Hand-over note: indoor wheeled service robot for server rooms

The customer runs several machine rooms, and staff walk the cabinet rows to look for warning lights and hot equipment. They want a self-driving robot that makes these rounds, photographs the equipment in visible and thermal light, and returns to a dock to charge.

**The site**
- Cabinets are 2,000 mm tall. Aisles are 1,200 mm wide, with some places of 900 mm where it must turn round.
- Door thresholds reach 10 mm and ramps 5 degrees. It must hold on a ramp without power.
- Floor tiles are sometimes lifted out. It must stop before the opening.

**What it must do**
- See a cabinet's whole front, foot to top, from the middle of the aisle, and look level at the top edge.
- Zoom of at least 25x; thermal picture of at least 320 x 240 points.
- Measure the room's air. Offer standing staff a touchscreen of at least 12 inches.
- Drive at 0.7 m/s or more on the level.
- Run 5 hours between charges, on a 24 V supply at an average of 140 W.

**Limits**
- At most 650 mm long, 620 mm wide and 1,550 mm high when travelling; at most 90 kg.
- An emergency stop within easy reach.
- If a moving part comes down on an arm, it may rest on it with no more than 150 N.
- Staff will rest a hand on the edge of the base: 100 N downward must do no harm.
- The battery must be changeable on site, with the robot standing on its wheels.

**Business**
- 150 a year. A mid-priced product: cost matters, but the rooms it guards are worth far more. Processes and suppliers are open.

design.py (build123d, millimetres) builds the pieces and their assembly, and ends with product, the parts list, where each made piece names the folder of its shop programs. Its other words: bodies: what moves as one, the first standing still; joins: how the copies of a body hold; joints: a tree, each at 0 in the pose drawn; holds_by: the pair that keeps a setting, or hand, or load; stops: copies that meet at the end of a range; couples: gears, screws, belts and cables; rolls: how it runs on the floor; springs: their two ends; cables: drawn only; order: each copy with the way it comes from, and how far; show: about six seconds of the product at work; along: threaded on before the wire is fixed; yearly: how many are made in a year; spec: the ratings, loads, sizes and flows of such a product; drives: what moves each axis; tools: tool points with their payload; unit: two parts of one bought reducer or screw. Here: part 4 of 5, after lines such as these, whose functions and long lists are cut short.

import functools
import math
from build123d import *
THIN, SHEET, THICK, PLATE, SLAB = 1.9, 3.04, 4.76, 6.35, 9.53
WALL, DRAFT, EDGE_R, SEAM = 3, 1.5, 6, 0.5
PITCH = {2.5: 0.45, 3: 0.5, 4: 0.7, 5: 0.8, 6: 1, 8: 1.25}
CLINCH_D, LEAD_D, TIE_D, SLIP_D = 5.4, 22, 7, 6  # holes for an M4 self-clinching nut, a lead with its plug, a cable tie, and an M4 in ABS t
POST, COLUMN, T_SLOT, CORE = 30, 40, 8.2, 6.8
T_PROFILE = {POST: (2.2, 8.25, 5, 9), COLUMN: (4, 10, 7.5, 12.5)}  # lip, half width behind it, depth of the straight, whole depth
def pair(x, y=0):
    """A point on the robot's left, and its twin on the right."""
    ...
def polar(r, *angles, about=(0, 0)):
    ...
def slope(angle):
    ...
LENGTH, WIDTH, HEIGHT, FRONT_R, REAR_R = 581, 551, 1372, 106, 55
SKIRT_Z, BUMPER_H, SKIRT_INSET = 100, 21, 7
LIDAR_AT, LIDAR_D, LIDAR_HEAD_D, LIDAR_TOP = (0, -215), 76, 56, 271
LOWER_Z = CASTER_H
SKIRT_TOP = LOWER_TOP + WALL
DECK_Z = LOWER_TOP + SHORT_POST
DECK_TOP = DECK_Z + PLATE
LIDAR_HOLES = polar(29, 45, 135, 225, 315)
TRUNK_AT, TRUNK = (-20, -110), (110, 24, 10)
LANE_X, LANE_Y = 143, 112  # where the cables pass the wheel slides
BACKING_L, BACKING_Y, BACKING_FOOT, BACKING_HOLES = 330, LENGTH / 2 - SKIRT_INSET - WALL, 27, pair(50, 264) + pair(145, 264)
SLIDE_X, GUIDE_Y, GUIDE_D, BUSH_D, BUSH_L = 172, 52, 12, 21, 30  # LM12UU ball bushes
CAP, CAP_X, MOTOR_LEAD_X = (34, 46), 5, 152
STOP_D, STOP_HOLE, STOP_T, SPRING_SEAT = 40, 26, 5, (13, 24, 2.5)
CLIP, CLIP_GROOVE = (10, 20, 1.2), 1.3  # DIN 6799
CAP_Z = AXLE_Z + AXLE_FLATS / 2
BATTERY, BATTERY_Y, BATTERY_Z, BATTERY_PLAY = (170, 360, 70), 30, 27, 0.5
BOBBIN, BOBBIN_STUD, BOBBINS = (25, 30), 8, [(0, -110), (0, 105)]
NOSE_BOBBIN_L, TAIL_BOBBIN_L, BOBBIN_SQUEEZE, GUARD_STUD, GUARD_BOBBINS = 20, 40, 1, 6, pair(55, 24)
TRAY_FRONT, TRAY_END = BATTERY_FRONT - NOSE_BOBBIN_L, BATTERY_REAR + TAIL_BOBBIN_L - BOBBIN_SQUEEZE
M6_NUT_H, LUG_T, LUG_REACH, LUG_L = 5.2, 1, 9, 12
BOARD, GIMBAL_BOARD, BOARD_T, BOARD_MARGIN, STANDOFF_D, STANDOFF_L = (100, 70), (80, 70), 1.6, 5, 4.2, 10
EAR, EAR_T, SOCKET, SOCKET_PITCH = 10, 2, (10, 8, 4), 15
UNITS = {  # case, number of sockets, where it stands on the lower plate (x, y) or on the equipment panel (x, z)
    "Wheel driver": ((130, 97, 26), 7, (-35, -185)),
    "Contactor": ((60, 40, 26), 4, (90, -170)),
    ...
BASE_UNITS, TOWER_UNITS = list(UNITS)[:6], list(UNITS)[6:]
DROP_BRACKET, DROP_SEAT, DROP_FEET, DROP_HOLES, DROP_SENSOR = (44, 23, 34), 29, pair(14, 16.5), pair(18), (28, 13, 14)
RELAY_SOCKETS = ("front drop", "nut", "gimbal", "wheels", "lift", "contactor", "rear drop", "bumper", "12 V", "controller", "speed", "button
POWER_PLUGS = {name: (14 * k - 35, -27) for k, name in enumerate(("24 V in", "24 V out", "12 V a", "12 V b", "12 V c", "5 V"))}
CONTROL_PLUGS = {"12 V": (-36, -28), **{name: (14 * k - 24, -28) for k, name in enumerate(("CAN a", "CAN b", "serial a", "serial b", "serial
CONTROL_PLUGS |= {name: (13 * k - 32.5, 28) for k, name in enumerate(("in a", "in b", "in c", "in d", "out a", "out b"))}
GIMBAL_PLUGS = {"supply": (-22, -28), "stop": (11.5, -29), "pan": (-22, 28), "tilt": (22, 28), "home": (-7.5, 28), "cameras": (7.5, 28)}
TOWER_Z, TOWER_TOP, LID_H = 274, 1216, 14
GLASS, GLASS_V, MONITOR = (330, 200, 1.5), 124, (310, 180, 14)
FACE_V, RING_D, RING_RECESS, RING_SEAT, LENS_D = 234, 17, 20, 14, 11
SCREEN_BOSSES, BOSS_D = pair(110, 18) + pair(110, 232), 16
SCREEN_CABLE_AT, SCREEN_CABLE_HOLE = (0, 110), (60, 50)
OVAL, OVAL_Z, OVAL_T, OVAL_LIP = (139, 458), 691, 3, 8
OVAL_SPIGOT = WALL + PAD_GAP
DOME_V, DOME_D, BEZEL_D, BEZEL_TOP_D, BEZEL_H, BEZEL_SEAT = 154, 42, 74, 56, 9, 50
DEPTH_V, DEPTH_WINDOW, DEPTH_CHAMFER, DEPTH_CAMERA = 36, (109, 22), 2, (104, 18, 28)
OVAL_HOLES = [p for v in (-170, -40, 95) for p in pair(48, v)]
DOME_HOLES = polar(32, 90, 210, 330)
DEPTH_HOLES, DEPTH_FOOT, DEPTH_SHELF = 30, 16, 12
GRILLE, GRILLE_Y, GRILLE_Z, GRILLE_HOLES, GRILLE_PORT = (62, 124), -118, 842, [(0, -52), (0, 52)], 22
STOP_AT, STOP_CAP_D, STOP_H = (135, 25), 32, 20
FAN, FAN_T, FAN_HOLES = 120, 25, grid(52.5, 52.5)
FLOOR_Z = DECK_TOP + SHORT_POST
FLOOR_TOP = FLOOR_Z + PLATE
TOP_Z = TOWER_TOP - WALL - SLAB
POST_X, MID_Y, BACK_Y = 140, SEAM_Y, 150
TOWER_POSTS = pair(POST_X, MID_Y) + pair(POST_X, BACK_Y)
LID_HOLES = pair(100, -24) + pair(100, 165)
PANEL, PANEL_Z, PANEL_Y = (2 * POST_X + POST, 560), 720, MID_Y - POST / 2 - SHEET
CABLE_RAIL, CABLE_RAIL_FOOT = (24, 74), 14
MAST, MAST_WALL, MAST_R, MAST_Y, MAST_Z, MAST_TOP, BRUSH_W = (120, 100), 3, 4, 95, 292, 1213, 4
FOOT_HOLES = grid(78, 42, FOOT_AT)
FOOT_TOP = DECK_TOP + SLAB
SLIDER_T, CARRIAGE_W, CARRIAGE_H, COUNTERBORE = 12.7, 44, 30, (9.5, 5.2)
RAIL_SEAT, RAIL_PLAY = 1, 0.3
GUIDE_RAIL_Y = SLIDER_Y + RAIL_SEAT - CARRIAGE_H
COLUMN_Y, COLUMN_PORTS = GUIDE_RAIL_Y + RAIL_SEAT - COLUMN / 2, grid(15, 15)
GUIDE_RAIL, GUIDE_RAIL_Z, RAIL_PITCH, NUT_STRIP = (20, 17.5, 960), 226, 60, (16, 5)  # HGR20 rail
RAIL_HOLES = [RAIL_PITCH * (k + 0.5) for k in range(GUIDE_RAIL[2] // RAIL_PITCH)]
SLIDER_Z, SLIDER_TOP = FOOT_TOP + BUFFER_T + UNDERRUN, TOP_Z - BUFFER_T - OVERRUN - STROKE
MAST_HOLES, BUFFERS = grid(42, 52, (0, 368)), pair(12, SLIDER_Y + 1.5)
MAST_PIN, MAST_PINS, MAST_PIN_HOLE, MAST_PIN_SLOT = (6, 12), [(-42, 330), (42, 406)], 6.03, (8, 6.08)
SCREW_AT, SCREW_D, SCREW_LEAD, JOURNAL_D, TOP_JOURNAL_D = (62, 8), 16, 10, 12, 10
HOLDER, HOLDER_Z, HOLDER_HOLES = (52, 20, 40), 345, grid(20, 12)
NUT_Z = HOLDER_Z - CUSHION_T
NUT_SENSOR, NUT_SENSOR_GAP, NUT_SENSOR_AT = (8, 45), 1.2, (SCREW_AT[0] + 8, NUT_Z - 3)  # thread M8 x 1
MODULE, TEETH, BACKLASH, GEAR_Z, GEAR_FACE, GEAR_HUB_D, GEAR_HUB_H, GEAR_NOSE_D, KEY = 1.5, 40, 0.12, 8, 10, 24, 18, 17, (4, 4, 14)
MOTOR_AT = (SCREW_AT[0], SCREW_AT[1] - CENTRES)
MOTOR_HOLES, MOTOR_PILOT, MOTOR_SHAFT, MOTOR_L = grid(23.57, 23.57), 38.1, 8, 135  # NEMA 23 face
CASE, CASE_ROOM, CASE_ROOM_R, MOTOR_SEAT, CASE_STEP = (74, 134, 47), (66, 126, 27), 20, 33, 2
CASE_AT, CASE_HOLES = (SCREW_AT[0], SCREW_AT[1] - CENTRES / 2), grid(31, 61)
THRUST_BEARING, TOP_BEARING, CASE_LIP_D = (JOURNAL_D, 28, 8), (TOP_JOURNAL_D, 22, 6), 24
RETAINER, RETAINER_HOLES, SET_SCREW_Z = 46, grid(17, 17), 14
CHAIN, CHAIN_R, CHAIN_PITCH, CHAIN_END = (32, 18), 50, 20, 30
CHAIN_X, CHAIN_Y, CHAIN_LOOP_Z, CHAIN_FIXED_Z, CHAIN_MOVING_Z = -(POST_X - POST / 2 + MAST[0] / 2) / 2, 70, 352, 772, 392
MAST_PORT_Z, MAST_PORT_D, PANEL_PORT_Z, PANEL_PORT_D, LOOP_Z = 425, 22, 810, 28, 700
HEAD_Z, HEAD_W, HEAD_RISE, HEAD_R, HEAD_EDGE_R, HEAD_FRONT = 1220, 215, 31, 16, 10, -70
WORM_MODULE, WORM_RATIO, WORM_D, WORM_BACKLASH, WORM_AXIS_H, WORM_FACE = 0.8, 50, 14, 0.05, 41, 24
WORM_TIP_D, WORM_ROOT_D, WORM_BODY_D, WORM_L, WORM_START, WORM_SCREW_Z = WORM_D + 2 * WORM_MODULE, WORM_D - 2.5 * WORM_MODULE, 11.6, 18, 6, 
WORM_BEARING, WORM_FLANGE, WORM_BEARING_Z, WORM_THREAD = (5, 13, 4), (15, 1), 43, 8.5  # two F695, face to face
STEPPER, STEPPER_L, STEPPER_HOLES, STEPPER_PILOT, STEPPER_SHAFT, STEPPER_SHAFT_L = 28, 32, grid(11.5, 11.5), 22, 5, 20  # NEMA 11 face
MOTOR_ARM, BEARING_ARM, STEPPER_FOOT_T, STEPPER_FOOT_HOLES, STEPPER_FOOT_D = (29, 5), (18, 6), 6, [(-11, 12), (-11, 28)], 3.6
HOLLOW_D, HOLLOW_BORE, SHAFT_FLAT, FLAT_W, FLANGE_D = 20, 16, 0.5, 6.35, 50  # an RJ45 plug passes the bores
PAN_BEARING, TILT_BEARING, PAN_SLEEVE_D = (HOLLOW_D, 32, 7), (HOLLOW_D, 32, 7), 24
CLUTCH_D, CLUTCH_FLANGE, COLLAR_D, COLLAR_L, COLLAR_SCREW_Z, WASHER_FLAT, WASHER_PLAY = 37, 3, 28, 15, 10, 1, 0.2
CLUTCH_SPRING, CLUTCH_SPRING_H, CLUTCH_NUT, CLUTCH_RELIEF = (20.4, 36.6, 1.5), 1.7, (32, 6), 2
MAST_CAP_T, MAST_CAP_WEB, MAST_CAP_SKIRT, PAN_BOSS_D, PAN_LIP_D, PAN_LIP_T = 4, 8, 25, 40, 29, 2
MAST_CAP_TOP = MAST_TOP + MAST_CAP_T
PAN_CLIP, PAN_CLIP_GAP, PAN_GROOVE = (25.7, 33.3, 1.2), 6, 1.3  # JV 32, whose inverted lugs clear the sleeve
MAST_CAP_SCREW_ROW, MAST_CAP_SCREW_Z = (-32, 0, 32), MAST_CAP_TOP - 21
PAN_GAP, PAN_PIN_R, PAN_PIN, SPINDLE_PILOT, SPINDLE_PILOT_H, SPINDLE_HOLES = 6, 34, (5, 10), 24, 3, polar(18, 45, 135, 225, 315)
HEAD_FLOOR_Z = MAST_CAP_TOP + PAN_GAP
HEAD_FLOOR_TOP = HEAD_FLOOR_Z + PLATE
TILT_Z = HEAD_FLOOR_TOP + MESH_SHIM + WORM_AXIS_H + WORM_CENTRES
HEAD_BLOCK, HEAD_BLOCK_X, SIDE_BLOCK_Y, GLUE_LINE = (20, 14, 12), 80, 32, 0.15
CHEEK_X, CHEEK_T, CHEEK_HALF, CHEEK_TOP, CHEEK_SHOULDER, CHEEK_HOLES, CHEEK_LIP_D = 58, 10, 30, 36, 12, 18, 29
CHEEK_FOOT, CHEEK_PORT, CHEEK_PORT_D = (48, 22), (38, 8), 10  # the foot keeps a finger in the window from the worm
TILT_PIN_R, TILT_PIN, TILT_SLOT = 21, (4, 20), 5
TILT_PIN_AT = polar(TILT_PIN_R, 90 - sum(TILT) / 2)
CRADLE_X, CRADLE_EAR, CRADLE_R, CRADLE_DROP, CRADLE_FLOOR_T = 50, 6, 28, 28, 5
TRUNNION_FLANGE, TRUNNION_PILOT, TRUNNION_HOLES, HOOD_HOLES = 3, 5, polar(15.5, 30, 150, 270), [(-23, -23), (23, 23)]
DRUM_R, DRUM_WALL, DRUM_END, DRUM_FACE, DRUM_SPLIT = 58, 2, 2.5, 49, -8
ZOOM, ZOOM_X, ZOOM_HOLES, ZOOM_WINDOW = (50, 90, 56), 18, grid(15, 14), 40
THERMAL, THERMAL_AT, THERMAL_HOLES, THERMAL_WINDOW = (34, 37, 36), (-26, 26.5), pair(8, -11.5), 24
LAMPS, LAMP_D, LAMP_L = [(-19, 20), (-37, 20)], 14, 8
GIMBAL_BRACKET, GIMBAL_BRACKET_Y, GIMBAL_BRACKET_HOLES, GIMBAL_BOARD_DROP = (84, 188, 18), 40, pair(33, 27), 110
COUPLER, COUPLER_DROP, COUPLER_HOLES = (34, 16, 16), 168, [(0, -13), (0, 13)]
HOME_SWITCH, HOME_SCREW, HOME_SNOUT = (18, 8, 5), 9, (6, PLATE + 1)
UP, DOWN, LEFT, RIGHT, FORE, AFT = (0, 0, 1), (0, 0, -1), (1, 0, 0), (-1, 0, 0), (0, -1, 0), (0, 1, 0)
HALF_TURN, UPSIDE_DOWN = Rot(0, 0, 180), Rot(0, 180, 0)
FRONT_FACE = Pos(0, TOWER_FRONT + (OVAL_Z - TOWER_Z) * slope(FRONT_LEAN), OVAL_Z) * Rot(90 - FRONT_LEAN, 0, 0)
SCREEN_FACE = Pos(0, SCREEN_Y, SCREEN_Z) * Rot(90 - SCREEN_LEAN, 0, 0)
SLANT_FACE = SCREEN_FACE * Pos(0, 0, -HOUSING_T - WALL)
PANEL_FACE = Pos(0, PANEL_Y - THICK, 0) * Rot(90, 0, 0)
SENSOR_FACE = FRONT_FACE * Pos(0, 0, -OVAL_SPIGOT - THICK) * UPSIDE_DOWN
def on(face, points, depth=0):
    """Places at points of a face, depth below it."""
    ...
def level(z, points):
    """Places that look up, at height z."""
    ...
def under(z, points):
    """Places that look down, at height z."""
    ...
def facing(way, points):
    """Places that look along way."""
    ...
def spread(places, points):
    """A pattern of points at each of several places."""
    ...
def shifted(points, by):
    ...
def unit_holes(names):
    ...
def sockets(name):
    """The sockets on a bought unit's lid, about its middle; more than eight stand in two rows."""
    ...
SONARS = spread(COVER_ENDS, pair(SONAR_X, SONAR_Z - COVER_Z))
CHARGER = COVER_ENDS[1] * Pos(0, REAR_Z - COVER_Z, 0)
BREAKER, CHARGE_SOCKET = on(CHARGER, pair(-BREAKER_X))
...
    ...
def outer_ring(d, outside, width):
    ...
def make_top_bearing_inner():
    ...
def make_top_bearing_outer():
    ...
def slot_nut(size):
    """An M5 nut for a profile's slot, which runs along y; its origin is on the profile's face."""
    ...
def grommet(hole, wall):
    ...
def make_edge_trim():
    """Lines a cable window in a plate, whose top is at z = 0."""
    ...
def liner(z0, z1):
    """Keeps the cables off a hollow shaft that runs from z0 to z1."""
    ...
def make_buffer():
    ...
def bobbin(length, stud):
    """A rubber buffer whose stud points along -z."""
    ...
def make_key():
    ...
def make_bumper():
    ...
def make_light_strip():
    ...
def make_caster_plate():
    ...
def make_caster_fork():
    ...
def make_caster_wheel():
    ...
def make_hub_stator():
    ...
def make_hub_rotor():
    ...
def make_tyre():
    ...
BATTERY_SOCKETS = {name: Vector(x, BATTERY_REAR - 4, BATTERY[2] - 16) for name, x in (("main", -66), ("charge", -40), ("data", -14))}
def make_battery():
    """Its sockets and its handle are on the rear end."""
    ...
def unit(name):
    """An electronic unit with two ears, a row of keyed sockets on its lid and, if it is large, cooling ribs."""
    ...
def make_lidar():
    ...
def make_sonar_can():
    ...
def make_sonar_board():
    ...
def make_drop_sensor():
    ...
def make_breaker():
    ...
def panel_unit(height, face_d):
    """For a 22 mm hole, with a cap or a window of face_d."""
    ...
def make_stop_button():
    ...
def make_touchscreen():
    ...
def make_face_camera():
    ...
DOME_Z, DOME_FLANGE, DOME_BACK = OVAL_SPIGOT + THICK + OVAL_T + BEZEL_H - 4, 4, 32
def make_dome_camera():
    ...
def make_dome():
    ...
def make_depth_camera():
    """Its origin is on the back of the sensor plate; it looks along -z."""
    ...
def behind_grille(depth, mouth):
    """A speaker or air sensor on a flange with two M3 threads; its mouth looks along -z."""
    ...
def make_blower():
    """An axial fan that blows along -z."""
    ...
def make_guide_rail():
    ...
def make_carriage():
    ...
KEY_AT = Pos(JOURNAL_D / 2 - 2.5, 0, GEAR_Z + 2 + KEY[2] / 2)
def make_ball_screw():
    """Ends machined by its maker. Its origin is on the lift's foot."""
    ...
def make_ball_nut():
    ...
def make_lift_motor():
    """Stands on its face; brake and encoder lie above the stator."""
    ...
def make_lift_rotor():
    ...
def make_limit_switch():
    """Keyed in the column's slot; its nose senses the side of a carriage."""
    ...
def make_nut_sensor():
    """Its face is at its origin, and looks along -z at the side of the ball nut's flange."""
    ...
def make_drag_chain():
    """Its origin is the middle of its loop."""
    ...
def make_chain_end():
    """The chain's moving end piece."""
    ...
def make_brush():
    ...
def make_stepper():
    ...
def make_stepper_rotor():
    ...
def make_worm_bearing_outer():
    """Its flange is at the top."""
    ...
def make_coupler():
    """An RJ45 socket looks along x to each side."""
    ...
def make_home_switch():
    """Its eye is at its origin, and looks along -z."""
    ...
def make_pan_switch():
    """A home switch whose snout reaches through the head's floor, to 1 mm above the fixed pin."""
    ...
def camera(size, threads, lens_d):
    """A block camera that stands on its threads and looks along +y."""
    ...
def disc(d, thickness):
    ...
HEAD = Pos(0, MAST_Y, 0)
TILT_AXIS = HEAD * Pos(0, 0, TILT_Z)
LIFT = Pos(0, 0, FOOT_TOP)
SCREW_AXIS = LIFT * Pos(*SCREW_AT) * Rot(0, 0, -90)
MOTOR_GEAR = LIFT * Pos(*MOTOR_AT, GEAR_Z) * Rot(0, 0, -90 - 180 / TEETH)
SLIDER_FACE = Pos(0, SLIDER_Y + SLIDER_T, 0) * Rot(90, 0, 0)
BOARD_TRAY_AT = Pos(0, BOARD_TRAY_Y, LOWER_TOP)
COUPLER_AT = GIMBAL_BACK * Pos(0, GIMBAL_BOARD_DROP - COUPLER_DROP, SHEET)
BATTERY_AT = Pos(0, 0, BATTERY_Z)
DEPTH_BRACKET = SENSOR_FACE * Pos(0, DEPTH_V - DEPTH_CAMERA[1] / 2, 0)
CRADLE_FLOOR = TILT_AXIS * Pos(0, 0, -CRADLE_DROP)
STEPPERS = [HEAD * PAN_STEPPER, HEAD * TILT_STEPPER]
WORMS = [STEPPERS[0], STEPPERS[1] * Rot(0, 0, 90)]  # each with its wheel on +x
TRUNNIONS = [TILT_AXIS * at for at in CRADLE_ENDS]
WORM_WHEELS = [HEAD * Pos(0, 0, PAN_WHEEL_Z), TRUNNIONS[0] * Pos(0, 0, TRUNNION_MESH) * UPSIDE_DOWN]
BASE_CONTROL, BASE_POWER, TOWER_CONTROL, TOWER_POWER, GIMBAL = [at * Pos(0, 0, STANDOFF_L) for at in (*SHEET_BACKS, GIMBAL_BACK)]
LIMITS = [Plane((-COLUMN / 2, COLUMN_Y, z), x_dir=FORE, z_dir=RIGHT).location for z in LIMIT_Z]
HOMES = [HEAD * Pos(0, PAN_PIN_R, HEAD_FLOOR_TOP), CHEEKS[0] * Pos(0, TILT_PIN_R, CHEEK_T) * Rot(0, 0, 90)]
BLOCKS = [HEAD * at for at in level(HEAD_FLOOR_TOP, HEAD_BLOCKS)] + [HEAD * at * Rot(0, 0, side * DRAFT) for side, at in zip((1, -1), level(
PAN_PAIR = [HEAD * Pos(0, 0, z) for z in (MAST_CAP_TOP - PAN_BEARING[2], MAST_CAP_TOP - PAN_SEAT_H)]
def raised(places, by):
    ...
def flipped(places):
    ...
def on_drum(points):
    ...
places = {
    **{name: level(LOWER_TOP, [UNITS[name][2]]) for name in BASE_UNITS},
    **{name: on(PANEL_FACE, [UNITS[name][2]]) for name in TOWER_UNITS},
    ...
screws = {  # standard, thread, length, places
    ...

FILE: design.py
    "Tower unit screw": (BUTTON, 4, 6, on(PANEL_FACE, unit_holes(TOWER_UNITS), -EAR_T)),
    "Top plate screw": (COUNTERSUNK, 8, 25, level(TOP_Z + SLAB, [*TOWER_POSTS, (0, COLUMN_Y)])),
    "Shell screw": (FLANGED, 4, 8, SHELL_SCREWS[-1] + SHELL_SCREWS[1] + level(TOWER_TOP, LID_HOLES)),
    "Screen screw": (FLANGED, 4, 12, flipped(on(SLANT_FACE, SCREEN_BOSSES, WALL))),
    "Oval screw": (BUTTON, 3, 8, on(SENSOR_FACE, OVAL_HOLES)),
    "Dome screw": (BUTTON, 3, 8, on(SENSOR_FACE, shifted(DOME_HOLES, (0, DOME_V)), -DOME_FLANGE)),
    "Depth screw": (BUTTON, 3, 6, [DEPTH_BRACKET * at for at in facing(FORE, [(x, -THIN, z) for x, z in pair(DEPTH_HOLES, DEPTH_SHELF)])] + raised(places["Depth washer"], 0.5)),
    "Grille screw": (FLANGED, 3, 10, spread(raised(GRILLES, WALL), GRILLE_HOLES)),
    "Blower screw": (FLANGED, 4, 10, on(BLOWER, FAN_HOLES)),
    "Foot screw": (CAP_HEAD, 6, 16, level(FOOT_TOP, FOOT_HOLES)),
    "Column screw": (COUNTERSUNK, 6, 25, under(DECK_TOP, shifted(COLUMN_PORTS, (0, COLUMN_Y)))),
    "Case screw": (COUNTERSUNK, 5, 20, under(DECK_TOP, shifted(CASE_HOLES, CASE_AT))),
    "Retainer screw": (CAP_HEAD, 4, 12, level(FOOT_TOP + CASE[2] + SHEET, shifted(RETAINER_HOLES, SCREW_AT))),
    "Lift motor screw": (CAP_HEAD, 5, 12, level(FOOT_TOP + MOTOR_SEAT + 5, shifted(MOTOR_HOLES, MOTOR_AT))),
    "Gear set screw": (GRUB, 4, 8, [LIFT * at for at in facing(FORE, [(MOTOR_AT[0], MOTOR_AT[1] - MOTOR_SHAFT / 2 + SHAFT_FLAT - 8, GEAR_Z + SET_SCREW_Z)])]),
    "Rail screw": (CAP_HEAD, 5, 20, facing(AFT, [(0, GUIDE_RAIL_Y + 9, GUIDE_RAIL_Z + z) for z in RAIL_HOLES])),
    "Limit screw": (BUTTON, 5, 16, raised(LIMITS, 8)),
    "Carriage screw": (CAP_HEAD, 5, 12, flipped(on(SLIDER_FACE, SLIDER_SCREWS, -COUNTERBORE[1]))),
    "Holder screw": (CAP_HEAD, 5, 16, flipped(on(SLIDER_FACE, HOLDER_SCREWS, -COUNTERBORE[1]))),
    "Mast screw": (CAP_HEAD, 6, 16, flipped(on(SLIDER_FACE, MAST_HOLES, MAST_WALL))),
    "Chain bracket screw": (BUTTON, 5, 8, [CHAIN_BRACKETS[0] * at for at in CHAIN_LEG_PLACES]),
    "Chain bracket bolt": (BUTTON, 5, 12, [CHAIN_BRACKETS[1] * at for at in CHAIN_LEG_PLACES]),
    "Chain screw": (BUTTON, 4, 6, [CHAIN_BRACKETS[0] * at for at in facing(FORE, [(x, -THIN, 0) for x in CHAIN_ARM_X])] + [CHAIN_BRACKETS[1] * at for at in facing(AFT, [(x, 0, 0) for x in CHAIN_ARM_X])]),
    "Mast cap screw": (COUNTERSUNK, 3, 8, [HEAD * Pos(0, 0, MAST_CAP_SCREW_Z) * at for at in MAST_CAP_SCREWS]),
    "Bracket screw": (BUTTON, 3, 12, on(HEAD * Pos(0, 0, MAST_CAP_TOP), GIMBAL_BRACKET_HOLES)),
    "Coupler screw": (BUTTON, 3, 6, on(COUPLER_AT, COUPLER_HOLES, -EAR_T)),
    "Stepper bracket screw": (CAP_HEAD, 3, 12, [stepper * at for stepper in STEPPERS for at in STEPPER_FEET]),
    "Stepper screw": (CAP_HEAD, 2.5, 8, spread(raised(STEPPERS, MOTOR_ARM[1]), STEPPER_HOLES)),
    "Worm set screw": (GRUB, 3, 4, [worm * at for worm in WORMS for at in facing(AFT, [(0, STEPPER_SHAFT / 2 - SHAFT_FLAT + 4, WORM_SCREW_Z)])]),
    "Collar set screw": (GRUB, 3, 4, [wheel * at for wheel in WORM_WHEELS for at in facing(RIGHT, [(SHAFT_FLAT - HOLLOW_D / 2 - 4, 0, COLLAR_SCREW_Z)])]),
    "Spindle screw": (BUTTON, 3, 10, on(HEAD * Pos(0, 0, HEAD_FLOOR_TOP), SPINDLE_HOLES)),
    "Home screw": (BUTTON, 3, 10, spread(raised(HOMES, HOME_SWITCH[2]), [(HOME_SCREW, 0)])),
    "Cheek screw": (BUTTON, 4, 16, flipped(on(HEAD * Pos(0, 0, HEAD_FLOOR_Z), CHEEK_FEET))),
    "Camera screw": (BUTTON, 3, 8, flipped(on(CRADLE_FLOOR, CAMERA_HOLES, CRADLE_FLOOR_T))),
    "Trunnion screw": (BUTTON, 3, 8, spread(raised(TRUNNIONS, TRUNNION_FLANGE), TRUNNION_HOLES)),
    "Hood screw": (FLANGED, 3, 8, spread(raised(TRUNNIONS, DRUM_END), HOOD_HOLES)),
    "Head screw": (BUTTON, 4, 12, flipped(raised(BLOCKS, -PLATE))),
}
places |= {name: row[3] for name, row in screws.items()}


def placed(name, piece=None):
    """All copies of a piece; a screw's shape follows from its row."""
    return [at * (piece or screw(*screws[name][:3])) for at in places[name]]


# ---------------------------------------------------------------- Helpers for the product's lists


def made(name, material, finish, **more):
    return {name: {"folder": name.lower().replace(" ", "_"), "material": material, "finish": finish, **more}}


def bought(name, what, finish=None, grams=None, **more):
    return {name: {"bought": what, **{k: v for k, v in (("finish", finish), ("grams", grams)) if v}, **more}}


def threads(at, m, depth, male=False, pitch=None):
    """Threads of a bought unit that go in at places."""
    return [{"male": male, "d": m, "pitch": pitch or PITCH[m], "from": tuple(p.position), "to": tuple((p * Pos(0, 0, -depth)).position)} for p in at]


def copies(name, *span):
    """The names of a piece's copies: all, one by its number, or from a first to a last."""
    first, last = (span[0], span[-1]) if span else (1, len(places.get(name, [0])))
    return [f"{name}-{k}" for k in range(first, last + 1)]


def every(*names):
    return [copy for name in names for copy in copies(name)]


def joined(how, some, others):
    """Joins that share the first copies out evenly among the others."""
    return [[copy, others[k * len(others) // len(some)], how] for k, copy in enumerate(some)]


def together(way, *names, travel=HEIGHT):
    """One step: the parts of a bought unit, or copies that don't touch."""
    return [{"put": list(names), "from": tuple(way), "travel": travel}]


def put(way, *names, travel=HEIGHT):
    """A step for each piece's copies; a name that ends in a number is a single copy."""
    return [step for name in names for step in together(way, *([name] if name[-1].isdigit() else copies(name)), travel=travel)]


def fit(name, *span, travel=HEIGHT):
    """Steps for copies that come in along their own axis, as screws do."""
    ways = {}
    for copy in copies(name, *span):
        axis = Plane(places[name][int(copy.rpartition("-")[2]) - 1]).z_dir
        ways.setdefault(tuple(round(v, 6) for v in axis), []).append(copy)
    return [step for way, names in ways.items() for step in together(way, *names, travel=travel)]


def aside(name, *steps):
    return [{"group": name, "steps": [step for some in steps for step in some]}]


def group(name, way, *steps):
    """Built aside, and put in as one."""
    return aside(name, *steps) + together(way, "@" + name)


def outward(place, sign=1):
    return Plane(place).z_dir * sign


def sonar(k):
    return together(outward(SONARS[k - 1], -1), f"Sonar board-{k}", *copies("Sonar can", 2 * k - 1, 2 * k), travel=100)


def worm_drive(k):
    """The worm and one of its bearings go in through the motor's bore; the set screw is tightened last, so that the motor takes no thrust."""
    back = outward(STEPPERS[k - 1], -1)
    return [
        *put(UP, f"Stepper bracket-{k}"),
        *[step for n, way in ((2 * k - 1, back), (2 * k, -back)) for step in together(way, f"Worm bearing inner-{n}", f"Worm bearing outer-{n}")],
        *put(back, f"Worm-{k}"), *fit("Worm nut", k), *together(back, f"Stepper-{k}", f"Stepper rotor-{k}"), *fit("Stepper screw", 4 * k - 3, 4 * k), *fit("Worm set screw", k),
    ]


def clutch(k):
    """The copies of the pan's (1) or the tilt's (2) slip clutch, in the order in which they go onto the shaft."""
    return [f"{name}-{k}" for name in ("Clutch collar", "Worm wheel", "Clutch washer", "Clutch spring", "Clutch nut", "Collar set screw")]


def hinge(name, on_body, moves, at, axis, **more):
    return {"name": name, "type": "hinge", "on": on_body, "moves": moves, "at": tuple(at), "axis": tuple(axis), **more}


def cable(d, colour, *way):
    """A cable along straight runs, whose corners are rounded to 4 d; a body's name holds for the points after it."""
    body, stops = "frame", []
    for item in way:
        if isinstance(item, str):
            body = item
        else:
            stops.append((body, Vector(item)))
    runs = [b - a for (_, a), (_, b) in zip(stops, stops[1:])]
    ways = [run.normalized() for run in runs]
    reach = [0, *(4 * d * slope(a.get_angle(b) / 2) for a, b in zip(ways, ways[1:])), 0]
    room = [run.length / max(a + b, 1e-6) * 0.98 for run, a, b in zip(runs, reach, reach[1:])]
    through = [(*stops[0], ways[0])]
    for k, (body, p) in enumerate(stops[1:-1], 1):
        back = reach[k] * min(1, room[k - 1], room[k])
        through += [(body, p - ways[k - 1] * back, ways[k - 1]), (body, p + ways[k] * back, ways[k])] if back > 0.5 else [(body, p, ways[k])]
    through.append((*stops[-1], ways[-1]))
    return {"d": d, "finish": colour + " rubber", "through": [[body, [round(v, 2) for v in p], [round(v, 4) for v in to]] for body, p, to in through]}


def point(place, x=0, y=0, z=0):
    return (place * Pos(x, y, z)).position


def socket(name, k):
    return point(places[name][0], *sockets(name)[k], UNITS[name][0][2] + SOCKET[2])


def relay(name, shift=0):
    """From a socket of the safety relay up to the cables' level."""
    return up(socket("Safety relay", RELAY_SOCKETS.index(name)) + Vector(shift, 0, 0))


def plug(board, name):
    plugs = GIMBAL_PLUGS if board is GIMBAL else POWER_PLUGS if board is BASE_POWER or board is TOWER_POWER else CONTROL_PLUGS
    return point(board, *plugs[name], BOARD_T)


# Cables cross the base just under the deck, and climb the tower on the two cable rails.
BASE_WIRING_Z, TOWER_WIRING_Y = 191, PANEL_FACE.position.Y - CABLE_RAIL[1] - THIN - 3


def up(p):
    """From a socket in the base up to the cables' level."""
    return [p, (p.X, p.Y, BASE_WIRING_Z)]


def out(p):
    """From a socket on the equipment panel out to the cables' plane."""
    return [p, (p.X, TOWER_WIRING_Y, p.Z)]


def tied(side, track, start, end):
    """From a point across to the left (1) or right (-1) cable rail, along it in one of its tracks, and across to another."""
    x, y = side * (POST_X + 7 - 7 * (track % 3)), TOWER_WIRING_Y - 5 * (track // 3)
    return [start, (start.X, y, start.Z), (x, y, start.Z), (x, y, end.Z), (end.X, y, end.Z), end]


def lane(side, shift=0):
    """From the rear bay to the front bay."""
    return [(side * (LANE_X + shift), y, BASE_WIRING_Z) for y in (LANE_Y, -LANE_Y + 10)]


def trunk(k):
    """Up through deck, neck and floor plate, in the k-th of eight tracks."""
    x, y = TRUNK_AT[0] + 11 * (k - 3), TRUNK_AT[1]
    return [(x, y, BASE_WIRING_Z), (x, y, FLOOR_TOP + 40), (x, TOWER_WIRING_Y, FLOOR_TOP + 120)]

def chain_port(shift):
    return Vector(CHAIN_X + shift, PANEL_Y, PANEL_PORT_Z)


def through_chain(shift):
    """From the equipment panel's port through the drag chain into the mast."""
    x, near, far = CHAIN_X + shift, CHAIN_Y - CHAIN_R, CHAIN_Y + CHAIN_R
    corner = CHAIN_R * slope(15)
    loop = [(x, CHAIN_Y + y, CHAIN_LOOP_Z + z) for y, z in polar(math.hypot(CHAIN_R, corner), *range(195, 360, 30))]
    return [(x, near, PANEL_PORT_Z), *loop, "mast", (x, far, MAST_PORT_Z - shift), (shift - 25, far, MAST_PORT_Z - shift)]


def hanging_loop(name, x):
    """From the gimbal board down the mast: the length that the pan axis twists."""
    start, y = plug(GIMBAL, name), MAST_Y + 10
    return ["mast", start, (start.X, y, start.Z), (x, y, start.Z - 90), (x, y, LOOP_Z)]


def up_the_mast(name):
    end = plug(GIMBAL, name)
    return [(end.X, MAST_Y - 14, 980), (end.X, MAST_Y - 14, end.Z), end]


def from_coupler(side):
    """Out of one end of the Ethernet coupler, and down the mast."""
    start, x = point(COUPLER_AT, side * (COUPLER[0] / 2 - 12), 0, COUPLER[2] / 2), side * (MAST[0] / 2 - 10)
    return [start, (x, start.Y, start.Z), (x, start.Y, LOOP_Z)]


def through_spindle(x, y):
    """Up the pan spindle, and forward under the drum."""
    return [(x, MAST_Y + y, LOOP_Z), (x, MAST_Y + y, HEAD_FLOOR_Z + SPINDLE_END - 25), "head", (x, MAST_Y + y, HEAD_FLOOR_TOP + 6), (x, MAST_Y - CHEEK_PORT[0], HEAD_FLOOR_TOP + 6)]


def through_trunnion(y, z):
    """Round the right cheek, and through the hollow trunnion into the drum."""
    x, front, height = -CHEEK_X - CHEEK_T - 18, MAST_Y - CHEEK_FOOT[0] - 8 + y, HEAD_FLOOR_TOP + HEAD_BLOCK[2] + 6
    return [(-CHEEK_X + 14, front, height), (x, front, height), (x, MAST_Y + y, TILT_Z + z), "cradle"]


def hub_lead(side, y):
    """From the front bay down through the lower plate to a hub motor's axle."""
    x = side * MOTOR_LEAD_X
    return [(side * LANE_X, -LANE_Y, BASE_WIRING_Z), (x, y, BASE_WIRING_Z), "left slide" if side > 0 else "right slide", (x, y, CAP_Z)]


def through_plate(at, x, y, z):
    """From the height z under the lower plate up through the grommet at a place, x and y off its middle."""
    return [(at[0] + x, at[1] + y, height) for height in (z, BASE_WIRING_Z)]


def from_battery(name, shift, y):
    """From a socket of the battery straight back to y."""
    p = BATTERY_SOCKETS[name] + Vector(shift, 0, BATTERY_Z)
    return [p, (p.X, y, p.Z)]


def from_drop_sensor(k, y):
    """Out of the side of a drop sensor that looks toward the robot's middle."""
    side = 1 if k % 2 else -1
    return [point(places["Drop sensor"][k], side * x, y, DROP_SENSOR[2] - 4) for x in (DROP_SENSOR[0] / 2, DROP_SENSOR[0] / 2 + 16)]


def behind_bumper(k):
    """From a drop sensor up to where the bumper covers the lead to its twin."""
    start, bend = from_drop_sensor(k, -3)
    return [start, bend, (math.copysign(BACKING_L / 2 - 30, bend.X), bend.Y, SKIRT_Z + 14)]


def to_nut_sensor(z):
    """Across the mast at the height z, out of its left port, and down its wall."""
    tail, far = point(places["Nut sensor"][0], z=NUT_SENSOR[1]), CHAIN_Y + CHAIN_R
    return [(tail.X + 6, far, z), (tail.X, far, tail.Z), tail]


def through_screen(x, y):
    """From the monitor's back through the housing and the shell."""
    return inward(SCREEN_FACE, GLASS[2] + MONITOR[2], 55, x, SCREEN_CABLE_AT[1] + y)


def inward(place, depth, more, x=0, y=0):
    """From the back of a unit in a shell, depth behind its place, and more straight on."""
    return [point(place, x, y, -depth), point(place, x, y, -depth - more)]


WHITE, BLACK, BRIGHT, ANODISED = "#f1f1f5 paint", "#0d0e12 paint", "aluminium", "black anodised aluminium"
ALLOY, SOFT_ALLOY, PROFILE, STEEL = "aluminium 6061-T6", "aluminium 5052-H32", "aluminium 6063-T6", "steel DC01"
HUB_MOTOR = "6.5 inch servo hub motor 24 V 150 W, 6 N m, with encoder, temperature sensor and a spring-applied brake of 4 N m with release screw"
CASTER = "swivel caster 100 x 32, polyurethane on steel, 90 kg"
LIFT_MOTOR = "closed-loop stepper motor NEMA 23, 2 N m, 24 V 4 A, with encoder and power-off brake"
GIMBAL_MOTOR = "stepper motor NEMA 11, 0.06 N m, 0.67 A"
WORM_BALLS = "flanged ball bearing F695, 5 x 13 x 4"
BALL_SCREW = "ball screw SFU1610 with nut, ends machined"
LINEAR_GUIDE = "linear guide HGR20 x 960 with two HGH20CA carriages"
SONAR = "ultrasonic ranger 40 kHz, two 16 mm transducers, 12 V, RS-485"
DOME_CAMERA = "42 mm mini dome camera, USB 5 V 1 W"
DRAG_CHAIN = "drag chain 10 x 26, bend radius 50, 28 links, end pieces with M4 inserts and strain relief"
BATTENS = {"Left batten-1": FORE, "Right batten-1": FORE, "Right batten-2": AFT, "Left batten-2": AFT}  # in the order of the shells' screws
THRUST = "angular contact ball bearing 7001, 12 x 28 x 8"

if __name__ == "__main__":
    assembly = Compound(children=[
        Pos(0, 0, LOWER_Z) * make_lower_plate(),  # Lower plate-1
        *placed("Caster plate", make_caster_plate()),  # Caster plate
        *placed("Caster fork", make_caster_fork()),  # Caster fork
        *placed("Caster wheel", make_caster_wheel()),  # Caster wheel
        make_skirt(),  # Skirt-1
        make_bumper(),  # Bumper-1
        *placed("Bumper backing", make_bumper_backing()),  # Bumper backing
        Pos(0, 0, SKIRT_TOP) * make_light_strip(),  # Light strip-1
        make_front_cover(),  # Front cover-1
        make_rear_cover(),  # Rear cover-1
        *placed("Seam bracket", make_seam_bracket()),  # Seam bracket
        *placed("Clinch nut", make_clinch_nut()),  # Clinch nut
        make_lidar_shield(),  # Lidar shield-1
        *placed("Edge trim", make_edge_trim()),  # Edge trim
        *placed("Plate grommet", grommet(LEAD_D, SLAB)),  # Plate grommet
        *placed("Cover post", make_cover_post()),  # Cover post
        *placed("Short post", make_short_post()),  # Short post
        Pos(0, 0, DECK_Z) * make_deck(),  # Deck-1
        Pos(*LIDAR_AT, DECK_TOP) * make_lidar_shim(),  # Lidar shim-1
        Pos(*LIDAR_AT, DECK_TOP + PLATE) * make_lidar(),  # Lidar-1
        *placed("Sonar can", make_sonar_can()),  # Sonar can
        *placed("Sonar board", make_sonar_board()),  # Sonar board
        *placed("Drop bracket", make_drop_bracket()),  # Drop bracket
        *placed("Drop sensor", make_drop_sensor()),  # Drop sensor
        *placed("Contact", make_contact()),  # Contact
        CHARGER * Pos(0, 0, -2 * WALL) * make_contact_insulator(),  # Contact insulator-1
        *placed("Contact nut", nut(6, 10, M6_NUT_H)),  # Contact nut
        *placed("Ring lug", make_ring_lug()),  # Ring lug
        *placed("Lug nut", lock_nut(6, 10, M6_NUT_H, 7)),  # Lug nut
        BREAKER * make_breaker(),  # Breaker-1
        CHARGE_SOCKET * panel_unit(6, 22),  # Charge socket-1
        CHARGER * panel_unit(3.5, 14),  # Dock receiver-1
        *placed("Panel nut", ring_nut(22, 29, 5)),  # Panel nut
        BOARD_TRAY_AT * make_board_tray(),  # Board tray-1
        *placed("Standoff", tube(3, STANDOFF_D, 0, STANDOFF_L)),  # Standoff
        *placed("Power board", make_power_board()),  # Power board
        *placed("Controller board", make_controller_board()),  # Controller board
        *placed("Wheel driver", unit("Wheel driver")),  # Wheel driver
        *placed("Contactor", unit("Contactor")),  # Contactor
        *placed("Safety relay", unit("Safety relay")),  # Safety relay
        *placed("Fuse block", unit("Fuse block")),  # Fuse block
        *placed("Charge diode", unit("Charge diode")),  # Charge diode
        *placed("Inertial unit", unit("Inertial unit")),  # Inertial unit
        BATTERY_AT * make_battery_tray(),  # Battery tray-1
        *placed("Bobbin", bobbin(BOBBIN[1], BOBBIN_STUD)),  # Bobbin
        BATTERY_AT * make_battery(),  # Battery-1
        BATTERY_AT * make_nose_guard(),  # Nose guard-1
        *placed("Nose bobbin", bobbin(NOSE_BOBBIN_L, GUARD_STUD)),  # Nose bobbin
        BATTERY_AT * Pos(0, TRAY_END + SHEET, 0) * Rot(90, 0, 0) * make_tail_guard(),  # Tail guard-1
        *placed("Tail bobbin", bobbin(TAIL_BOBBIN_L, GUARD_STUD)),  # Tail bobbin
        *placed("Slide bracket", make_slide_bracket()),  # Slide bracket
        *placed("Guide post", make_guide_post()),  # Guide post
        *placed("Stop ring", make_stop_ring()),  # Stop ring
        *placed("Wheel spring", make_wheel_spring()),  # Wheel spring
        *placed("Spring seat", tube(*SPRING_SEAT[:2], 0, SPRING_SEAT[2])),  # Spring seat
        *placed("Spring clip", make_spring_clip()),  # Spring clip
        *placed("Slide block", make_slide_block()),  # Slide block
        *placed("Bush", tube(GUIDE_D + 0.04, BUSH_D - 0.03, -BUSH_L, 0)),  # Bush
        *placed("Axle cap", make_axle_cap()),  # Axle cap
        *placed("Hub stator", make_hub_stator()),  # Hub stator
        *placed("Hub rotor", make_hub_rotor()),  # Hub rotor
        *placed("Tyre", make_tyre()),  # Tyre
        Pos(0, 0, FLOOR_Z) * make_floor_plate(),  # Floor plate-1
        *placed("Tower post", make_tower_post()),  # Tower post
        Pos(0, 0, TOP_Z) * make_top_plate(),  # Top plate-1
        *placed("Left batten", make_left_batten()),  # Left batten
        *placed("Right batten", make_right_batten()),  # Right batten
        *placed("Slot nut", slot_nut(POST)),  # Slot nut
        PANEL_FACE * Pos(0, PANEL_Z, -THICK) * make_equipment_panel(),  # Equipment panel-1
        *placed("Cable rail", make_cable_rail()),  # Cable rail
        PANEL_FACE * Pos(CHAIN_X, PANEL_PORT_Z, 0) * grommet(PANEL_PORT_D, THICK),  # Panel grommet-1
        *placed("Lift driver", unit("Lift driver")),  # Lift driver
        *placed("Network switch", unit("Network switch")),  # Network switch
        *placed("Computer", unit("Computer")),  # Computer
        *placed("Router", unit("Router")),  # Router
        make_front_shell(),  # Front shell-1
        make_rear_shell(),  # Rear shell-1
        make_lid(),  # Lid-1
        HEAD * Pos(0, 0, TOP_Z + SLAB) * make_brush(),  # Brush-1
        Pos(*STOP_AT, TOWER_TOP) * make_stop_button(),  # Stop button-1
        SCREEN_FACE * make_screen_housing(),  # Screen housing-1
        SLANT_FACE * make_screen_back(),  # Screen back-1
        *placed("Screen boss", make_screen_boss()),  # Screen boss
        *placed("Boss insert", tube(4, 5, -6, 0)),  # Boss insert
        SCREEN_FACE * Pos(0, GLASS_V, 0) * make_touchscreen(),  # Touchscreen-1
        SCREEN_FACE * Pos(0, FACE_V, -GLASS[2]) * make_camera_ring(),  # Camera ring-1
        SCREEN_FACE * Pos(0, FACE_V, -GLASS[2]) * make_face_camera(),  # Face camera-1
        FRONT_FACE * make_oval_panel(),  # Oval panel-1
        *placed("Panel insert", tube(3, 4, -4, 0)),  # Panel insert
        FRONT_FACE * Pos(0, DOME_V, OVAL_T) * make_dome_bezel(),  # Dome bezel-1
        FRONT_FACE * Pos(0, 0, -OVAL_SPIGOT) * make_oval_gasket(),  # Oval gasket-1
        FRONT_FACE * Pos(0, 0, -OVAL_SPIGOT) * make_sensor_plate(),  # Sensor plate-1
        FRONT_FACE * Pos(0, DOME_V, -OVAL_SPIGOT - THICK) * make_dome_camera(),  # Dome camera-1
        FRONT_FACE * Pos(0, DOME_V, DOME_Z - OVAL_SPIGOT - THICK) * make_dome(),  # Dome-1
        DEPTH_BRACKET * make_depth_bracket(),  # Depth bracket-1
        *placed("Depth washer", tube(3.2, 7, 0, 0.5)),  # Depth washer
        SENSOR_FACE * Pos(0, DEPTH_V, 0) * make_depth_camera(),  # Depth camera-1
        *placed("Grille", make_grille()),  # Grille
        GRILLES[0] * Pos(0, 0, -WALL) * UPSIDE_DOWN * behind_grille(20, 6),  # Speaker-1
        GRILLES[1] * Pos(0, 0, -WALL) * UPSIDE_DOWN * behind_grille(26, 10),  # Air sensor-1
        BLOWER * Pos(0, 0, -WALL) * UPSIDE_DOWN * make_blower(),  # Blower-1
        Pos(0, 0, DECK_TOP) * make_lift_foot(),  # Lift foot-1
        LIFT * Pos(0, COLUMN_Y, 0) * make_column(),  # Column-1
        Pos(0, GUIDE_RAIL_Y + RAIL_SEAT - T_PROFILE[COLUMN][0], GUIDE_RAIL_Z) * make_nut_strip(),  # Nut strip-1
        Pos(0, GUIDE_RAIL_Y, GUIDE_RAIL_Z) * make_guide_rail(),  # Guide rail-1
        *placed("Carriage", make_carriage()),  # Carriage
        *placed("Column nut", slot_nut(COLUMN)),  # Column nut
        *placed("Limit switch", make_limit_switch()),  # Limit switch
        *placed("Buffer", make_buffer()),  # Buffer
        LIFT * Pos(*CASE_AT, 0) * make_gear_case(),  # Gear case-1
        *placed("Thrust bearing inner", inner_ring(*THRUST_BEARING)),  # Thrust bearing inner
        *placed("Thrust bearing outer", outer_ring(*THRUST_BEARING)),  # Thrust bearing outer
        LIFT * Pos(*SCREW_AT, CASE[2]) * make_retainer(),  # Retainer-1
        SCREW_AXIS * make_ball_screw(),  # Ball screw-1
        SCREW_AXIS * KEY_AT * make_key(),  # Key-1
        SCREW_AXIS * Pos(0, 0, GEAR_Z) * make_screw_gear(),  # Screw gear-1
        SCREW_AXIS * Pos(0, 0, GEAR_Z - 5) * nut(10, 16, 5),  # Screw nut-1
        Pos(*SCREW_AT, TOP_Z) * make_top_bearing_inner(),  # Top bearing inner-1
        Pos(*SCREW_AT, TOP_Z) * make_top_bearing_outer(),  # Top bearing outer-1
        LIFT * Pos(*MOTOR_AT, MOTOR_SEAT) * make_lift_motor(),  # Lift motor-1
        LIFT * Pos(*MOTOR_AT, MOTOR_SEAT) * make_lift_rotor(),  # Lift rotor-1
        MOTOR_GEAR * make_motor_gear(),  # Motor gear-1
        Pos(*SCREW_AT, NUT_Z) * make_ball_nut(),  # Ball nut-1
        Pos(*SCREW_AT, NUT_Z) * make_nut_cushion(),  # Nut cushion-1
        Pos(*SCREW_AT, HOLDER_Z) * make_nut_holder(),  # Nut holder-1
        *placed("Nut pin", make_nut_pin()),  # Nut pin
        SLIDER_FACE * Pos(0, SLIDER_Z, 0) * make_slider(),  # Slider-1
        *placed("Nut sensor", make_nut_sensor()),  # Nut sensor
        *placed("Sensor nut", nut(NUT_SENSOR[0], 13, 4)),  # Sensor nut
        *placed("Mast pin", dowel(*MAST_PIN)),  # Mast pin
        HEAD * Pos(0, 0, MAST_Z) * make_mast(),  # Mast-1
        *placed("Mast grommet", grommet(MAST_PORT_D, MAST_WALL)),  # Mast grommet
        *placed("Chain bracket", make_chain_bracket()),  # Chain bracket
        *placed("Chain bracket nut", lock_nut(5, 8, 4.7, 6.2)),  # Chain bracket nut
        Pos(CHAIN_X, CHAIN_Y, CHAIN_LOOP_Z) * make_drag_chain(),  # Drag chain-1
        Pos(CHAIN_X, CHAIN_Y + CHAIN_R, CHAIN_MOVING_Z - CHAIN_END / 2) * make_chain_end(),  # Chain end-1
        HEAD * Pos(0, 0, MAST_CAP_TOP) * make_mast_cap(),  # Mast cap-1
        *placed("Pan bearing inner", inner_ring(*PAN_BEARING)),  # Pan bearing inner
        *placed("Pan bearing outer", outer_ring(*PAN_BEARING)),  # Pan bearing outer
        PAN_PAIR[1] * Pos(0, 0, PAN_BEARING[2]) * make_pan_circlip(),  # Pan circlip-1
        PAN_PAIR[1] * Pos(0, 0, PAN_BEARING[2] + PAN_CLIP[2]) * make_pan_spacer(),  # Pan spacer-1
        PAN_PAIR[1] * Pos(0, 0, PAN_BEARING[2]) * make_pan_sleeve(),  # Pan sleeve-1
        *placed("Pan pin", dowel(*PAN_PIN)),  # Pan pin
        HEAD * Pos(0, 0, MAST_CAP_TOP - MAST_CAP_WEB) * make_gimbal_bracket(),  # Gimbal bracket-1
        GIMBAL * make_gimbal_board(),  # Gimbal board-1
        COUPLER_AT * make_coupler(),  # Coupler-1
        *placed("Stepper bracket", make_stepper_bracket()),  # Stepper bracket
        *placed("Stepper", make_stepper()),  # Stepper
        *placed("Stepper rotor", make_stepper_rotor()),  # Stepper rotor
        *placed("Worm", make_worm()),  # Worm
        *placed("Worm bearing inner", inner_ring(*WORM_BEARING)),  # Worm bearing inner
        *placed("Worm bearing outer", make_worm_bearing_outer()),  # Worm bearing outer
        *placed("Worm nut", lock_nut(5, 8, 4.7, 6.2)),  # Worm nut
        *placed("Worm wheel", make_worm_wheel()),  # Worm wheel
        *placed("Clutch collar", make_clutch_collar()),  # Clutch collar
        *placed("Clutch washer", make_clutch_washer()),  # Clutch washer
        *placed("Clutch spring", make_clutch_spring()),  # Clutch spring
        *placed("Clutch nut", ring_nut(HOLLOW_D, *CLUTCH_NUT)),  # Clutch nut
        STEPPERS[1] * Pos(0, -WORM_AXIS_H, 0) * Rot(90, 0, 0) * make_mesh_shim(),  # Mesh shim-1
        HEAD * Pos(0, 0, HEAD_FLOOR_Z) * make_spindle(),  # Spindle-1
        HEAD * Pos(0, 0, HEAD_FLOOR_Z) * liner(SPINDLE_END, SPINDLE_PILOT_H),  # Spindle liner-1
        HEAD * Pos(0, 0, HEAD_FLOOR_Z) * make_head_floor(),  # Head floor-1
        HOMES[0] * make_pan_switch(),  # Pan switch-1
        HOMES[1] * make_home_switch(),  # Home switch-1
        *placed("Cheek", make_cheek()),  # Cheek
        *placed("Tilt bearing inner", inner_ring(*TILT_BEARING)),  # Tilt bearing inner
        *placed("Tilt bearing outer", outer_ring(*TILT_BEARING)),  # Tilt bearing outer
        TILT_AXIS * make_cradle(),  # Cradle-1
        CRADLE_FLOOR * Pos(ZOOM_X, 0, 0) * camera(ZOOM, ZOOM_HOLES, ZOOM_WINDOW),  # Zoom camera-1
        CRADLE_FLOOR * Pos(*THERMAL_AT, 0) * camera(THERMAL, THERMAL_HOLES, THERMAL_WINDOW),  # Thermal imager-1
        TILT_AXIS * make_zoom_hood(),  # Zoom hood-1
        TILT_AXIS * make_thermal_hood(),  # Thermal hood-1
        on_drum([(ZOOM_X, 0)])[0] * disc(ZOOM_WINDOW, DRUM_WALL),  # Zoom window-1
        on_drum([THERMAL_LENS])[0] * disc(THERMAL_WINDOW, DRUM_WALL),  # Thermal window-1
        *placed("Lamp", disc(LAMP_D, LAMP_L)),  # Lamp
        TRUNNIONS[0] * make_drive_trunnion(),  # Drive trunnion-1
        TRUNNIONS[1] * make_cable_trunnion(),  # Cable trunnion-1
        TRUNNIONS[1] * liner(-TRUNNION_PILOT, CHEEK_X + CHEEK_T - CRADLE_X),  # Trunnion liner-1
        on(TRUNNIONS[0], TILT_PIN_AT, CRADLE_EAR / 2)[0] * dowel(*TILT_PIN),  # Tilt pin-1
        HEAD * Pos(0, 0, HEAD_Z) * make_face_shell(),  # Face shell-1
        HEAD * Pos(0, 0, HEAD_Z) * make_nape_shell(),  # Nape shell-1
        *placed("Head block", make_head_block()),  # Head block
        *placed("Block insert", tube(4, 5, -6, 0)),  # Block insert
        *placed("Eye", make_eye()),  # Eye
        *placed("Caster screw"),  # Caster screw
        *placed("Skirt screw"),  # Skirt screw
        *placed("Chassis screw"),  # Chassis screw
        *placed("Post screw"),  # Post screw
        *placed("Cover post screw"),  # Cover post screw
        *placed("Cover screw"),  # Cover screw
        *placed("Seam screw"),  # Seam screw
        *placed("Seam bracket screw"),  # Seam bracket screw
        *placed("Shield screw"),  # Shield screw
        *placed("Backing screw"),  # Backing screw
        *placed("Drop bracket screw"),  # Drop bracket screw
        *placed("Drop sensor screw"),  # Drop sensor screw
        *placed("Base unit screw"),  # Base unit screw
        *placed("Board screw"),  # Board screw
        *placed("Lidar screw"),  # Lidar screw
        *placed("Slide bracket screw"),  # Slide bracket screw
        *placed("Guide screw"),  # Guide screw
        *placed("Axle screw"),  # Axle screw
        *placed("Tray screw"),  # Tray screw
        *placed("Tail screw"),  # Tail screw
        *placed("Batten screw"),  # Batten screw
        *placed("Panel screw"),  # Panel screw
        *placed("Tower unit screw"),  # Tower unit screw
        *placed("Top plate screw"),  # Top plate screw
        *placed("Shell screw"),  # Shell screw
        *placed("Screen screw"),  # Screen screw
        *placed("Oval screw"),  # Oval screw
        *placed("Dome screw"),  # Dome screw
        *placed("Depth screw"),  # Depth screw
        *placed("Grille screw"),  # Grille screw
        *placed("Blower screw"),  # Blower screw
        *placed("Foot screw"),  # Foot screw
        *placed("Column screw"),  # Column screw
        *placed("Case screw"),  # Case screw
        *placed("Retainer screw"),  # Retainer screw
        *placed("Lift motor screw"),  # Lift motor screw
        *placed("Gear set screw"),  # Gear set screw
        *placed("Rail screw"),  # Rail screw
        *placed("Limit screw"),  # Limit screw
        *placed("Carriage screw"),  # Carriage screw

        *placed("Holder screw"),  # Holder screw
        *placed("Mast screw"),  # Mast screw
        *placed("Chain bracket screw"),  # Chain bracket screw
        *placed("Chain bracket bolt"),  # Chain bracket bolt
        *placed("Chain screw"),  # Chain screw
        *placed("Mast cap screw"),  # Mast cap screw
        *placed("Bracket screw"),  # Bracket screw
        *placed("Coupler screw"),  # Coupler screw
        *placed("Stepper bracket screw"),  # Stepper bracket screw
        *placed("Stepper screw"),  # Stepper screw
        *placed("Worm set screw"),  # Worm set screw
        *placed("Collar set screw"),  # Collar set screw
        *placed("Spindle screw"),  # Spindle screw
        *placed("Home screw"),  # Home screw
        *placed("Cheek screw"),  # Cheek screw
        *placed("Camera screw"),  # Camera screw
        *placed("Trunnion screw"),  # Trunnion screw
        *placed("Hood screw"),  # Hood screw
        *placed("Head screw"),  # Head screw
    ])

product = {
    "name": "Server-room inspection robot",
    "yearly": 150,
    "pieces": {
        **made("Lower plate", ALLOY, ANODISED),
        **made("Deck", ALLOY, BRIGHT),
        **made("Short post", PROFILE, BRIGHT),
        **made("Cover post", ALLOY, BRIGHT),
        **made("Skirt", "ABS", BLACK),
        **made("Front cover", "ABS", BLACK),
        **made("Rear cover", "ABS", BLACK),
        **made("Seam bracket", SOFT_ALLOY, BRIGHT),
        **made("Bumper backing", STEEL, BLACK),
        **made("Drop bracket", STEEL, BLACK),
        **made("Lidar shield", STEEL, BLACK),
        **made("Lidar shim", ALLOY, ANODISED),
        **made("Contact", "copper", "nickel"),
        **made("Contact insulator", "acetal (POM)", "black plastic"),
        **made("Board tray", SOFT_ALLOY, BRIGHT),
        **made("Battery tray", SOFT_ALLOY, BLACK),
        **made("Nose guard", STEEL, BLACK),
        **made("Tail guard", STEEL, BLACK),
        **made("Slide bracket", STEEL, BLACK),
        **made("Guide post", "hardened shaft steel", "steel"),
        **made("Wheel spring", "spring steel", "blackened steel"),
        **made("Stop ring", "rubber NR", "black rubber"),
        **made("Slide block", ALLOY, BRIGHT),
        **made("Axle cap", "mild steel S235", "zinc steel"),
        **made("Floor plate", ALLOY, ANODISED),
        **made("Tower post", PROFILE, BRIGHT),
        **made("Top plate", ALLOY, BRIGHT),
        **made("Left batten", SOFT_ALLOY, BRIGHT),
        **made("Right batten", SOFT_ALLOY, BRIGHT),
        **made("Equipment panel", ALLOY, BRIGHT),
        **made("Cable rail", SOFT_ALLOY, BRIGHT),
        **made("Front shell", "ABS", WHITE),
        **made("Rear shell", "ABS", WHITE),
        **made("Lid", "ABS", WHITE),
        **made("Screen housing", "ABS", "#1d1e28 paint"),
        **made("Screen back", "ABS", "black plastic"),
        **made("Screen boss", "ABS", "black plastic"),
        **made("Camera ring", ALLOY, BRIGHT),
        **made("Oval panel", "ABS", BLACK),
        **made("Dome bezel", "ABS", BLACK),
        **made("Oval gasket", "foam", "black rubber"),
        **made("Sensor plate", ALLOY, ANODISED),
        **made("Depth bracket", SOFT_ALLOY, BRIGHT),
        **made("Grille", "ABS", "black plastic"),
        **made("Lift foot", ALLOY, BRIGHT),
        **made("Column", PROFILE, BRIGHT),
        **made("Nut strip", "mild steel S235", "zinc steel"),
        **made("Gear case", ALLOY, BRIGHT),
        **made("Retainer", STEEL, "zinc steel"),
        **made("Screw gear", "steel C45", "blackened steel"),
        **made("Motor gear", "steel C45", "blackened steel"),
        **made("Nut holder", ALLOY, BRIGHT),
        **made("Nut cushion", "rubber NBR", "black rubber"),
        **made("Slider", ALLOY, BRIGHT),
        **made("Mast", PROFILE, BRIGHT),
        **made("Chain bracket", STEEL, "zinc steel"),
        **made("Mast cap", ALLOY, BRIGHT),
        **made("Pan spacer", ALLOY, BRIGHT),
        **made("Pan sleeve", ALLOY, BRIGHT),
        **made("Gimbal bracket", SOFT_ALLOY, BRIGHT),
        **made("Stepper bracket", ALLOY, BRIGHT),
        **made("Worm", "steel C45", "steel"),
        **made("Worm wheel", "phosphor bronze", "bronze"),
        **made("Clutch collar", "steel C45", "blackened steel"),
        **made("Clutch washer", "stainless steel 304", "steel"),
        **made("Mesh shim", "stainless steel 304", "steel"),
        **made("Spindle", "aluminium 7075-T6", BRIGHT),
        **made("Head floor", ALLOY, ANODISED),
        **made("Cheek", ALLOY, BRIGHT),
        **made("Cradle", ALLOY, BRIGHT),
        **made("Zoom hood", "PA12", BLACK),
        **made("Thermal hood", "PA12", BLACK),
        **made("Drive trunnion", "aluminium 7075-T6", BRIGHT),
        **made("Cable trunnion", "aluminium 7075-T6", BRIGHT),
        **made("Face shell", "ABS", WHITE),
        **made("Nape shell", "ABS", WHITE),
        **made("Head block", "ABS", "white plastic"),
        **made("Eye", "acrylic", "#08080c plastic"),
        **made("Power board", "FR4", "green plastic"),
        **made("Controller board", "FR4", "green plastic"),
        **made("Gimbal board", "FR4", "green plastic"),
        **bought("Caster plate", CASTER, "zinc steel", 290, material="steel"),
        **bought("Caster fork", CASTER, "zinc steel", 330, material="steel"),
        **bought("Caster wheel", CASTER, "#33383a plastic", 200, material="polyurethane"),
        **bought("Hub stator", HUB_MOTOR, "steel", 2000, material="steel"),
        **bought("Hub rotor", HUB_MOTOR, ANODISED, 1100, material="aluminium"),
        **bought("Tyre", HUB_MOTOR, "black rubber", 450, material="rubber"),
        **bought("Bush", "linear ball bush LM12UU, 12 x 21 x 30", "steel", 42, material="bearing steel"),
        **bought("Spring seat", "ISO7089 M12"),
        **bought("Spring clip", f"DIN6799 {CLIP[0]}"),
        **bought("Bumper", "pressure-sensing safety edge 21 x 7, EPDM, made to length, with an 8k2 end resistor", "black rubber", 260, material="rubber EPDM"),
        **bought("Light strip", "LED strip in a PVC sleeve 11 x 6, green, 12 V 10 W, cut to length", "#5cff9d plastic", 150, material="PVC"),
        **bought("Lidar", "360 degree time-of-flight lidar, 12 V 4 W, Ethernet", "#15171a plastic", 230, threads=threads(under(0, LIDAR_HOLES), 3, 8)),
        **bought("Sonar can", SONAR, BRIGHT, 2, material="aluminium"),
        **bought("Sonar board", SONAR, "#2a2e30 plastic", 9),
        **bought("Drop sensor", "time-of-flight drop sensor, 2 degree beam, 250 Hz, with a taught window and a switching output, 12 V 0.4 W", "black plastic", 8),
        **bought("Battery", "lithium iron phosphate battery 24 V 30 Ah, with BMS protection, thermistor, 40 A fuse, a charge port with 15 A fuse, and RS-485", "#27569b plastic", 7800),
        **bought("Bobbin", "rubber buffer 25 x 30 with a stud M6 x 8", "black rubber", 24, material="rubber", threads=threads([Pos()], 6, BOBBIN_STUD, True)),
        **bought("Nose bobbin", "rubber buffer 25 x 20 with a stud M6 x 6", "black rubber", 18, material="rubber", threads=threads([Pos()], 6, GUARD_STUD, True)),
        **bought("Tail bobbin", "rubber buffer 25 x 40 with a stud M6 x 6", "black rubber", 29, material="rubber", threads=threads([Pos()], 6, GUARD_STUD, True)),
        **bought("Charge diode", "ideal-diode module with two inputs, 32 V 15 A", "black plastic", 60),
        **bought("Charge socket", "two-pole charging socket with cap, 32 V 15 A, for a 22 mm hole", "black plastic", 20, threads=threads([Pos()], 22, 14, True, 1)),
        **bought("Dock receiver", "infrared receiver for the dock's left, middle and right beams, 12 V 0.2 W, RS-485", "#2a0c10 plastic", 15, threads=threads([Pos()], 22, 14, True, 1)),
        **bought("Breaker", "rocker main switch with circuit breaker, 30 A 32 V", "black plastic", 30, threads=threads([Pos()], 22, 14, True, 1)),
        **bought("Stop button", "emergency stop button 22 mm, two NC contacts, 24 V 3 A", "#7d1420 plastic", 40, threads=threads([Pos()], 22, 14, True, 1)),
        **bought("Panel nut", "panel nut M22 x 1", "black plastic", 2, threads=threads(level(5, [(0, 0)]), 22, 5, pitch=1)),
        **bought("Wheel driver", "dual servo driver 24 V, 2 x 15 A, CAN, with enable input, two encoder outputs and two brake outputs", ANODISED, 430),
        **bought("Fuse block", "blade fuse block 32 V with cover and negative bar, fuses of 20 A and 10 A", "black plastic", 55),
        **bought("Contactor", "DC contactor 40 A with mirror contact, coil 12 V 2 W", "black plastic", 130),
        **bought("Safety relay", "configurable safety relay 8 to 32 V 3 W, with tested inputs, 8k2 edge input, watchdog, speed monitor, four safety contacts, feedback loop and RS-485", "#e3c018 plastic", 210),
        **bought("Inertial unit", "inertial measurement unit 12 V 0.3 W, RS-485, with a switching output for tilt", "#b5322a paint", 30),
        **bought("Lift driver", "closed-loop stepper driver 24 V 6 A with enable input, brake output and torque limits, RS-485", ANODISED, 280),
        **bought("Network switch", "five-port Ethernet switch 12 V 3 W", "#38557a paint", 250),
        **bought("Computer", "fanless industrial computer 24 V 25 W, with an audio power amplifier for 8 ohm", "#55595e paint", 1350),
        **bought("Router", "Wi-Fi router with two antennas, 5 V 5 W", "#2b2d30 paint", 320),
        **bought("Air sensor", "air sensor for dust, gas, temperature and humidity, with its own intake fan, 12 V 1 W, RS-485", "#d8dadc plastic", 110, threads=threads(level(4, GRILLE_HOLES), 3, 4)),
        **bought("Touchscreen", "13.3 inch touchscreen 1920 x 1080, 12 V 8 W", "#232a4d plastic", 1050, material="glass"),
        **bought("Face camera", "board camera 1920 x 1080, USB 5 V 1 W", "black plastic", 6),
        **bought("Dome camera", DOME_CAMERA, "black plastic", 75),
        **bought("Dome", DOME_CAMERA, "clear", 5, material="PC"),
        **bought("Depth camera", "structured-light depth camera, USB 5 V 2.4 W", "#08080c plastic", 70, threads=threads(facing(FORE, [(x, -DEPTH_CAMERA[1] / 2, z) for x, z in pair(DEPTH_HOLES, DEPTH_SHELF)]), 3, 6)),
        **bought("Speaker", "speaker 40 x 90, 8 ohm 5 W", "black plastic", 95, threads=threads(level(4, GRILLE_HOLES), 3, 4)),
        **bought("Blower", "axial fan 120 x 25, 12 V 2 W, with M4 inserts", "black plastic", 130, threads=threads(under(0, FAN_HOLES), 4, 10)),
        **bought("Brush", "nylon brush seal in a frame, 120 x 100", "black plastic", 6),
        **bought("Panel grommet", "rubber grommet for a 28 mm hole", "black rubber", 3, material="rubber"),
        **bought("Mast grommet", "rubber grommet for a 22 mm hole", "black rubber", 2, material="rubber"),
        **bought("Plate grommet", "rubber grommet for a 22 mm hole in a 10 mm plate", "black rubber", 3, material="rubber"),
        **bought("Edge trim", "rubber edge trim for a 6 mm plate, cut to length", "black rubber", 9, material="rubber"),
        **bought("Slot nut", "sprung slot nut M5 for 30 mm profile", "zinc steel", 5, material="steel", threads=threads(level(-0.5, [(0, 0)]), 5, 7.2)),
        **bought("Column nut", "sprung slot nut M5 for 40 mm profile", "zinc steel", 6, material="steel", threads=threads(level(-0.5, [(0, 0)]), 5, 9)),
        **bought("Guide rail", LINEAR_GUIDE, "steel", 2120, material="bearing steel"),
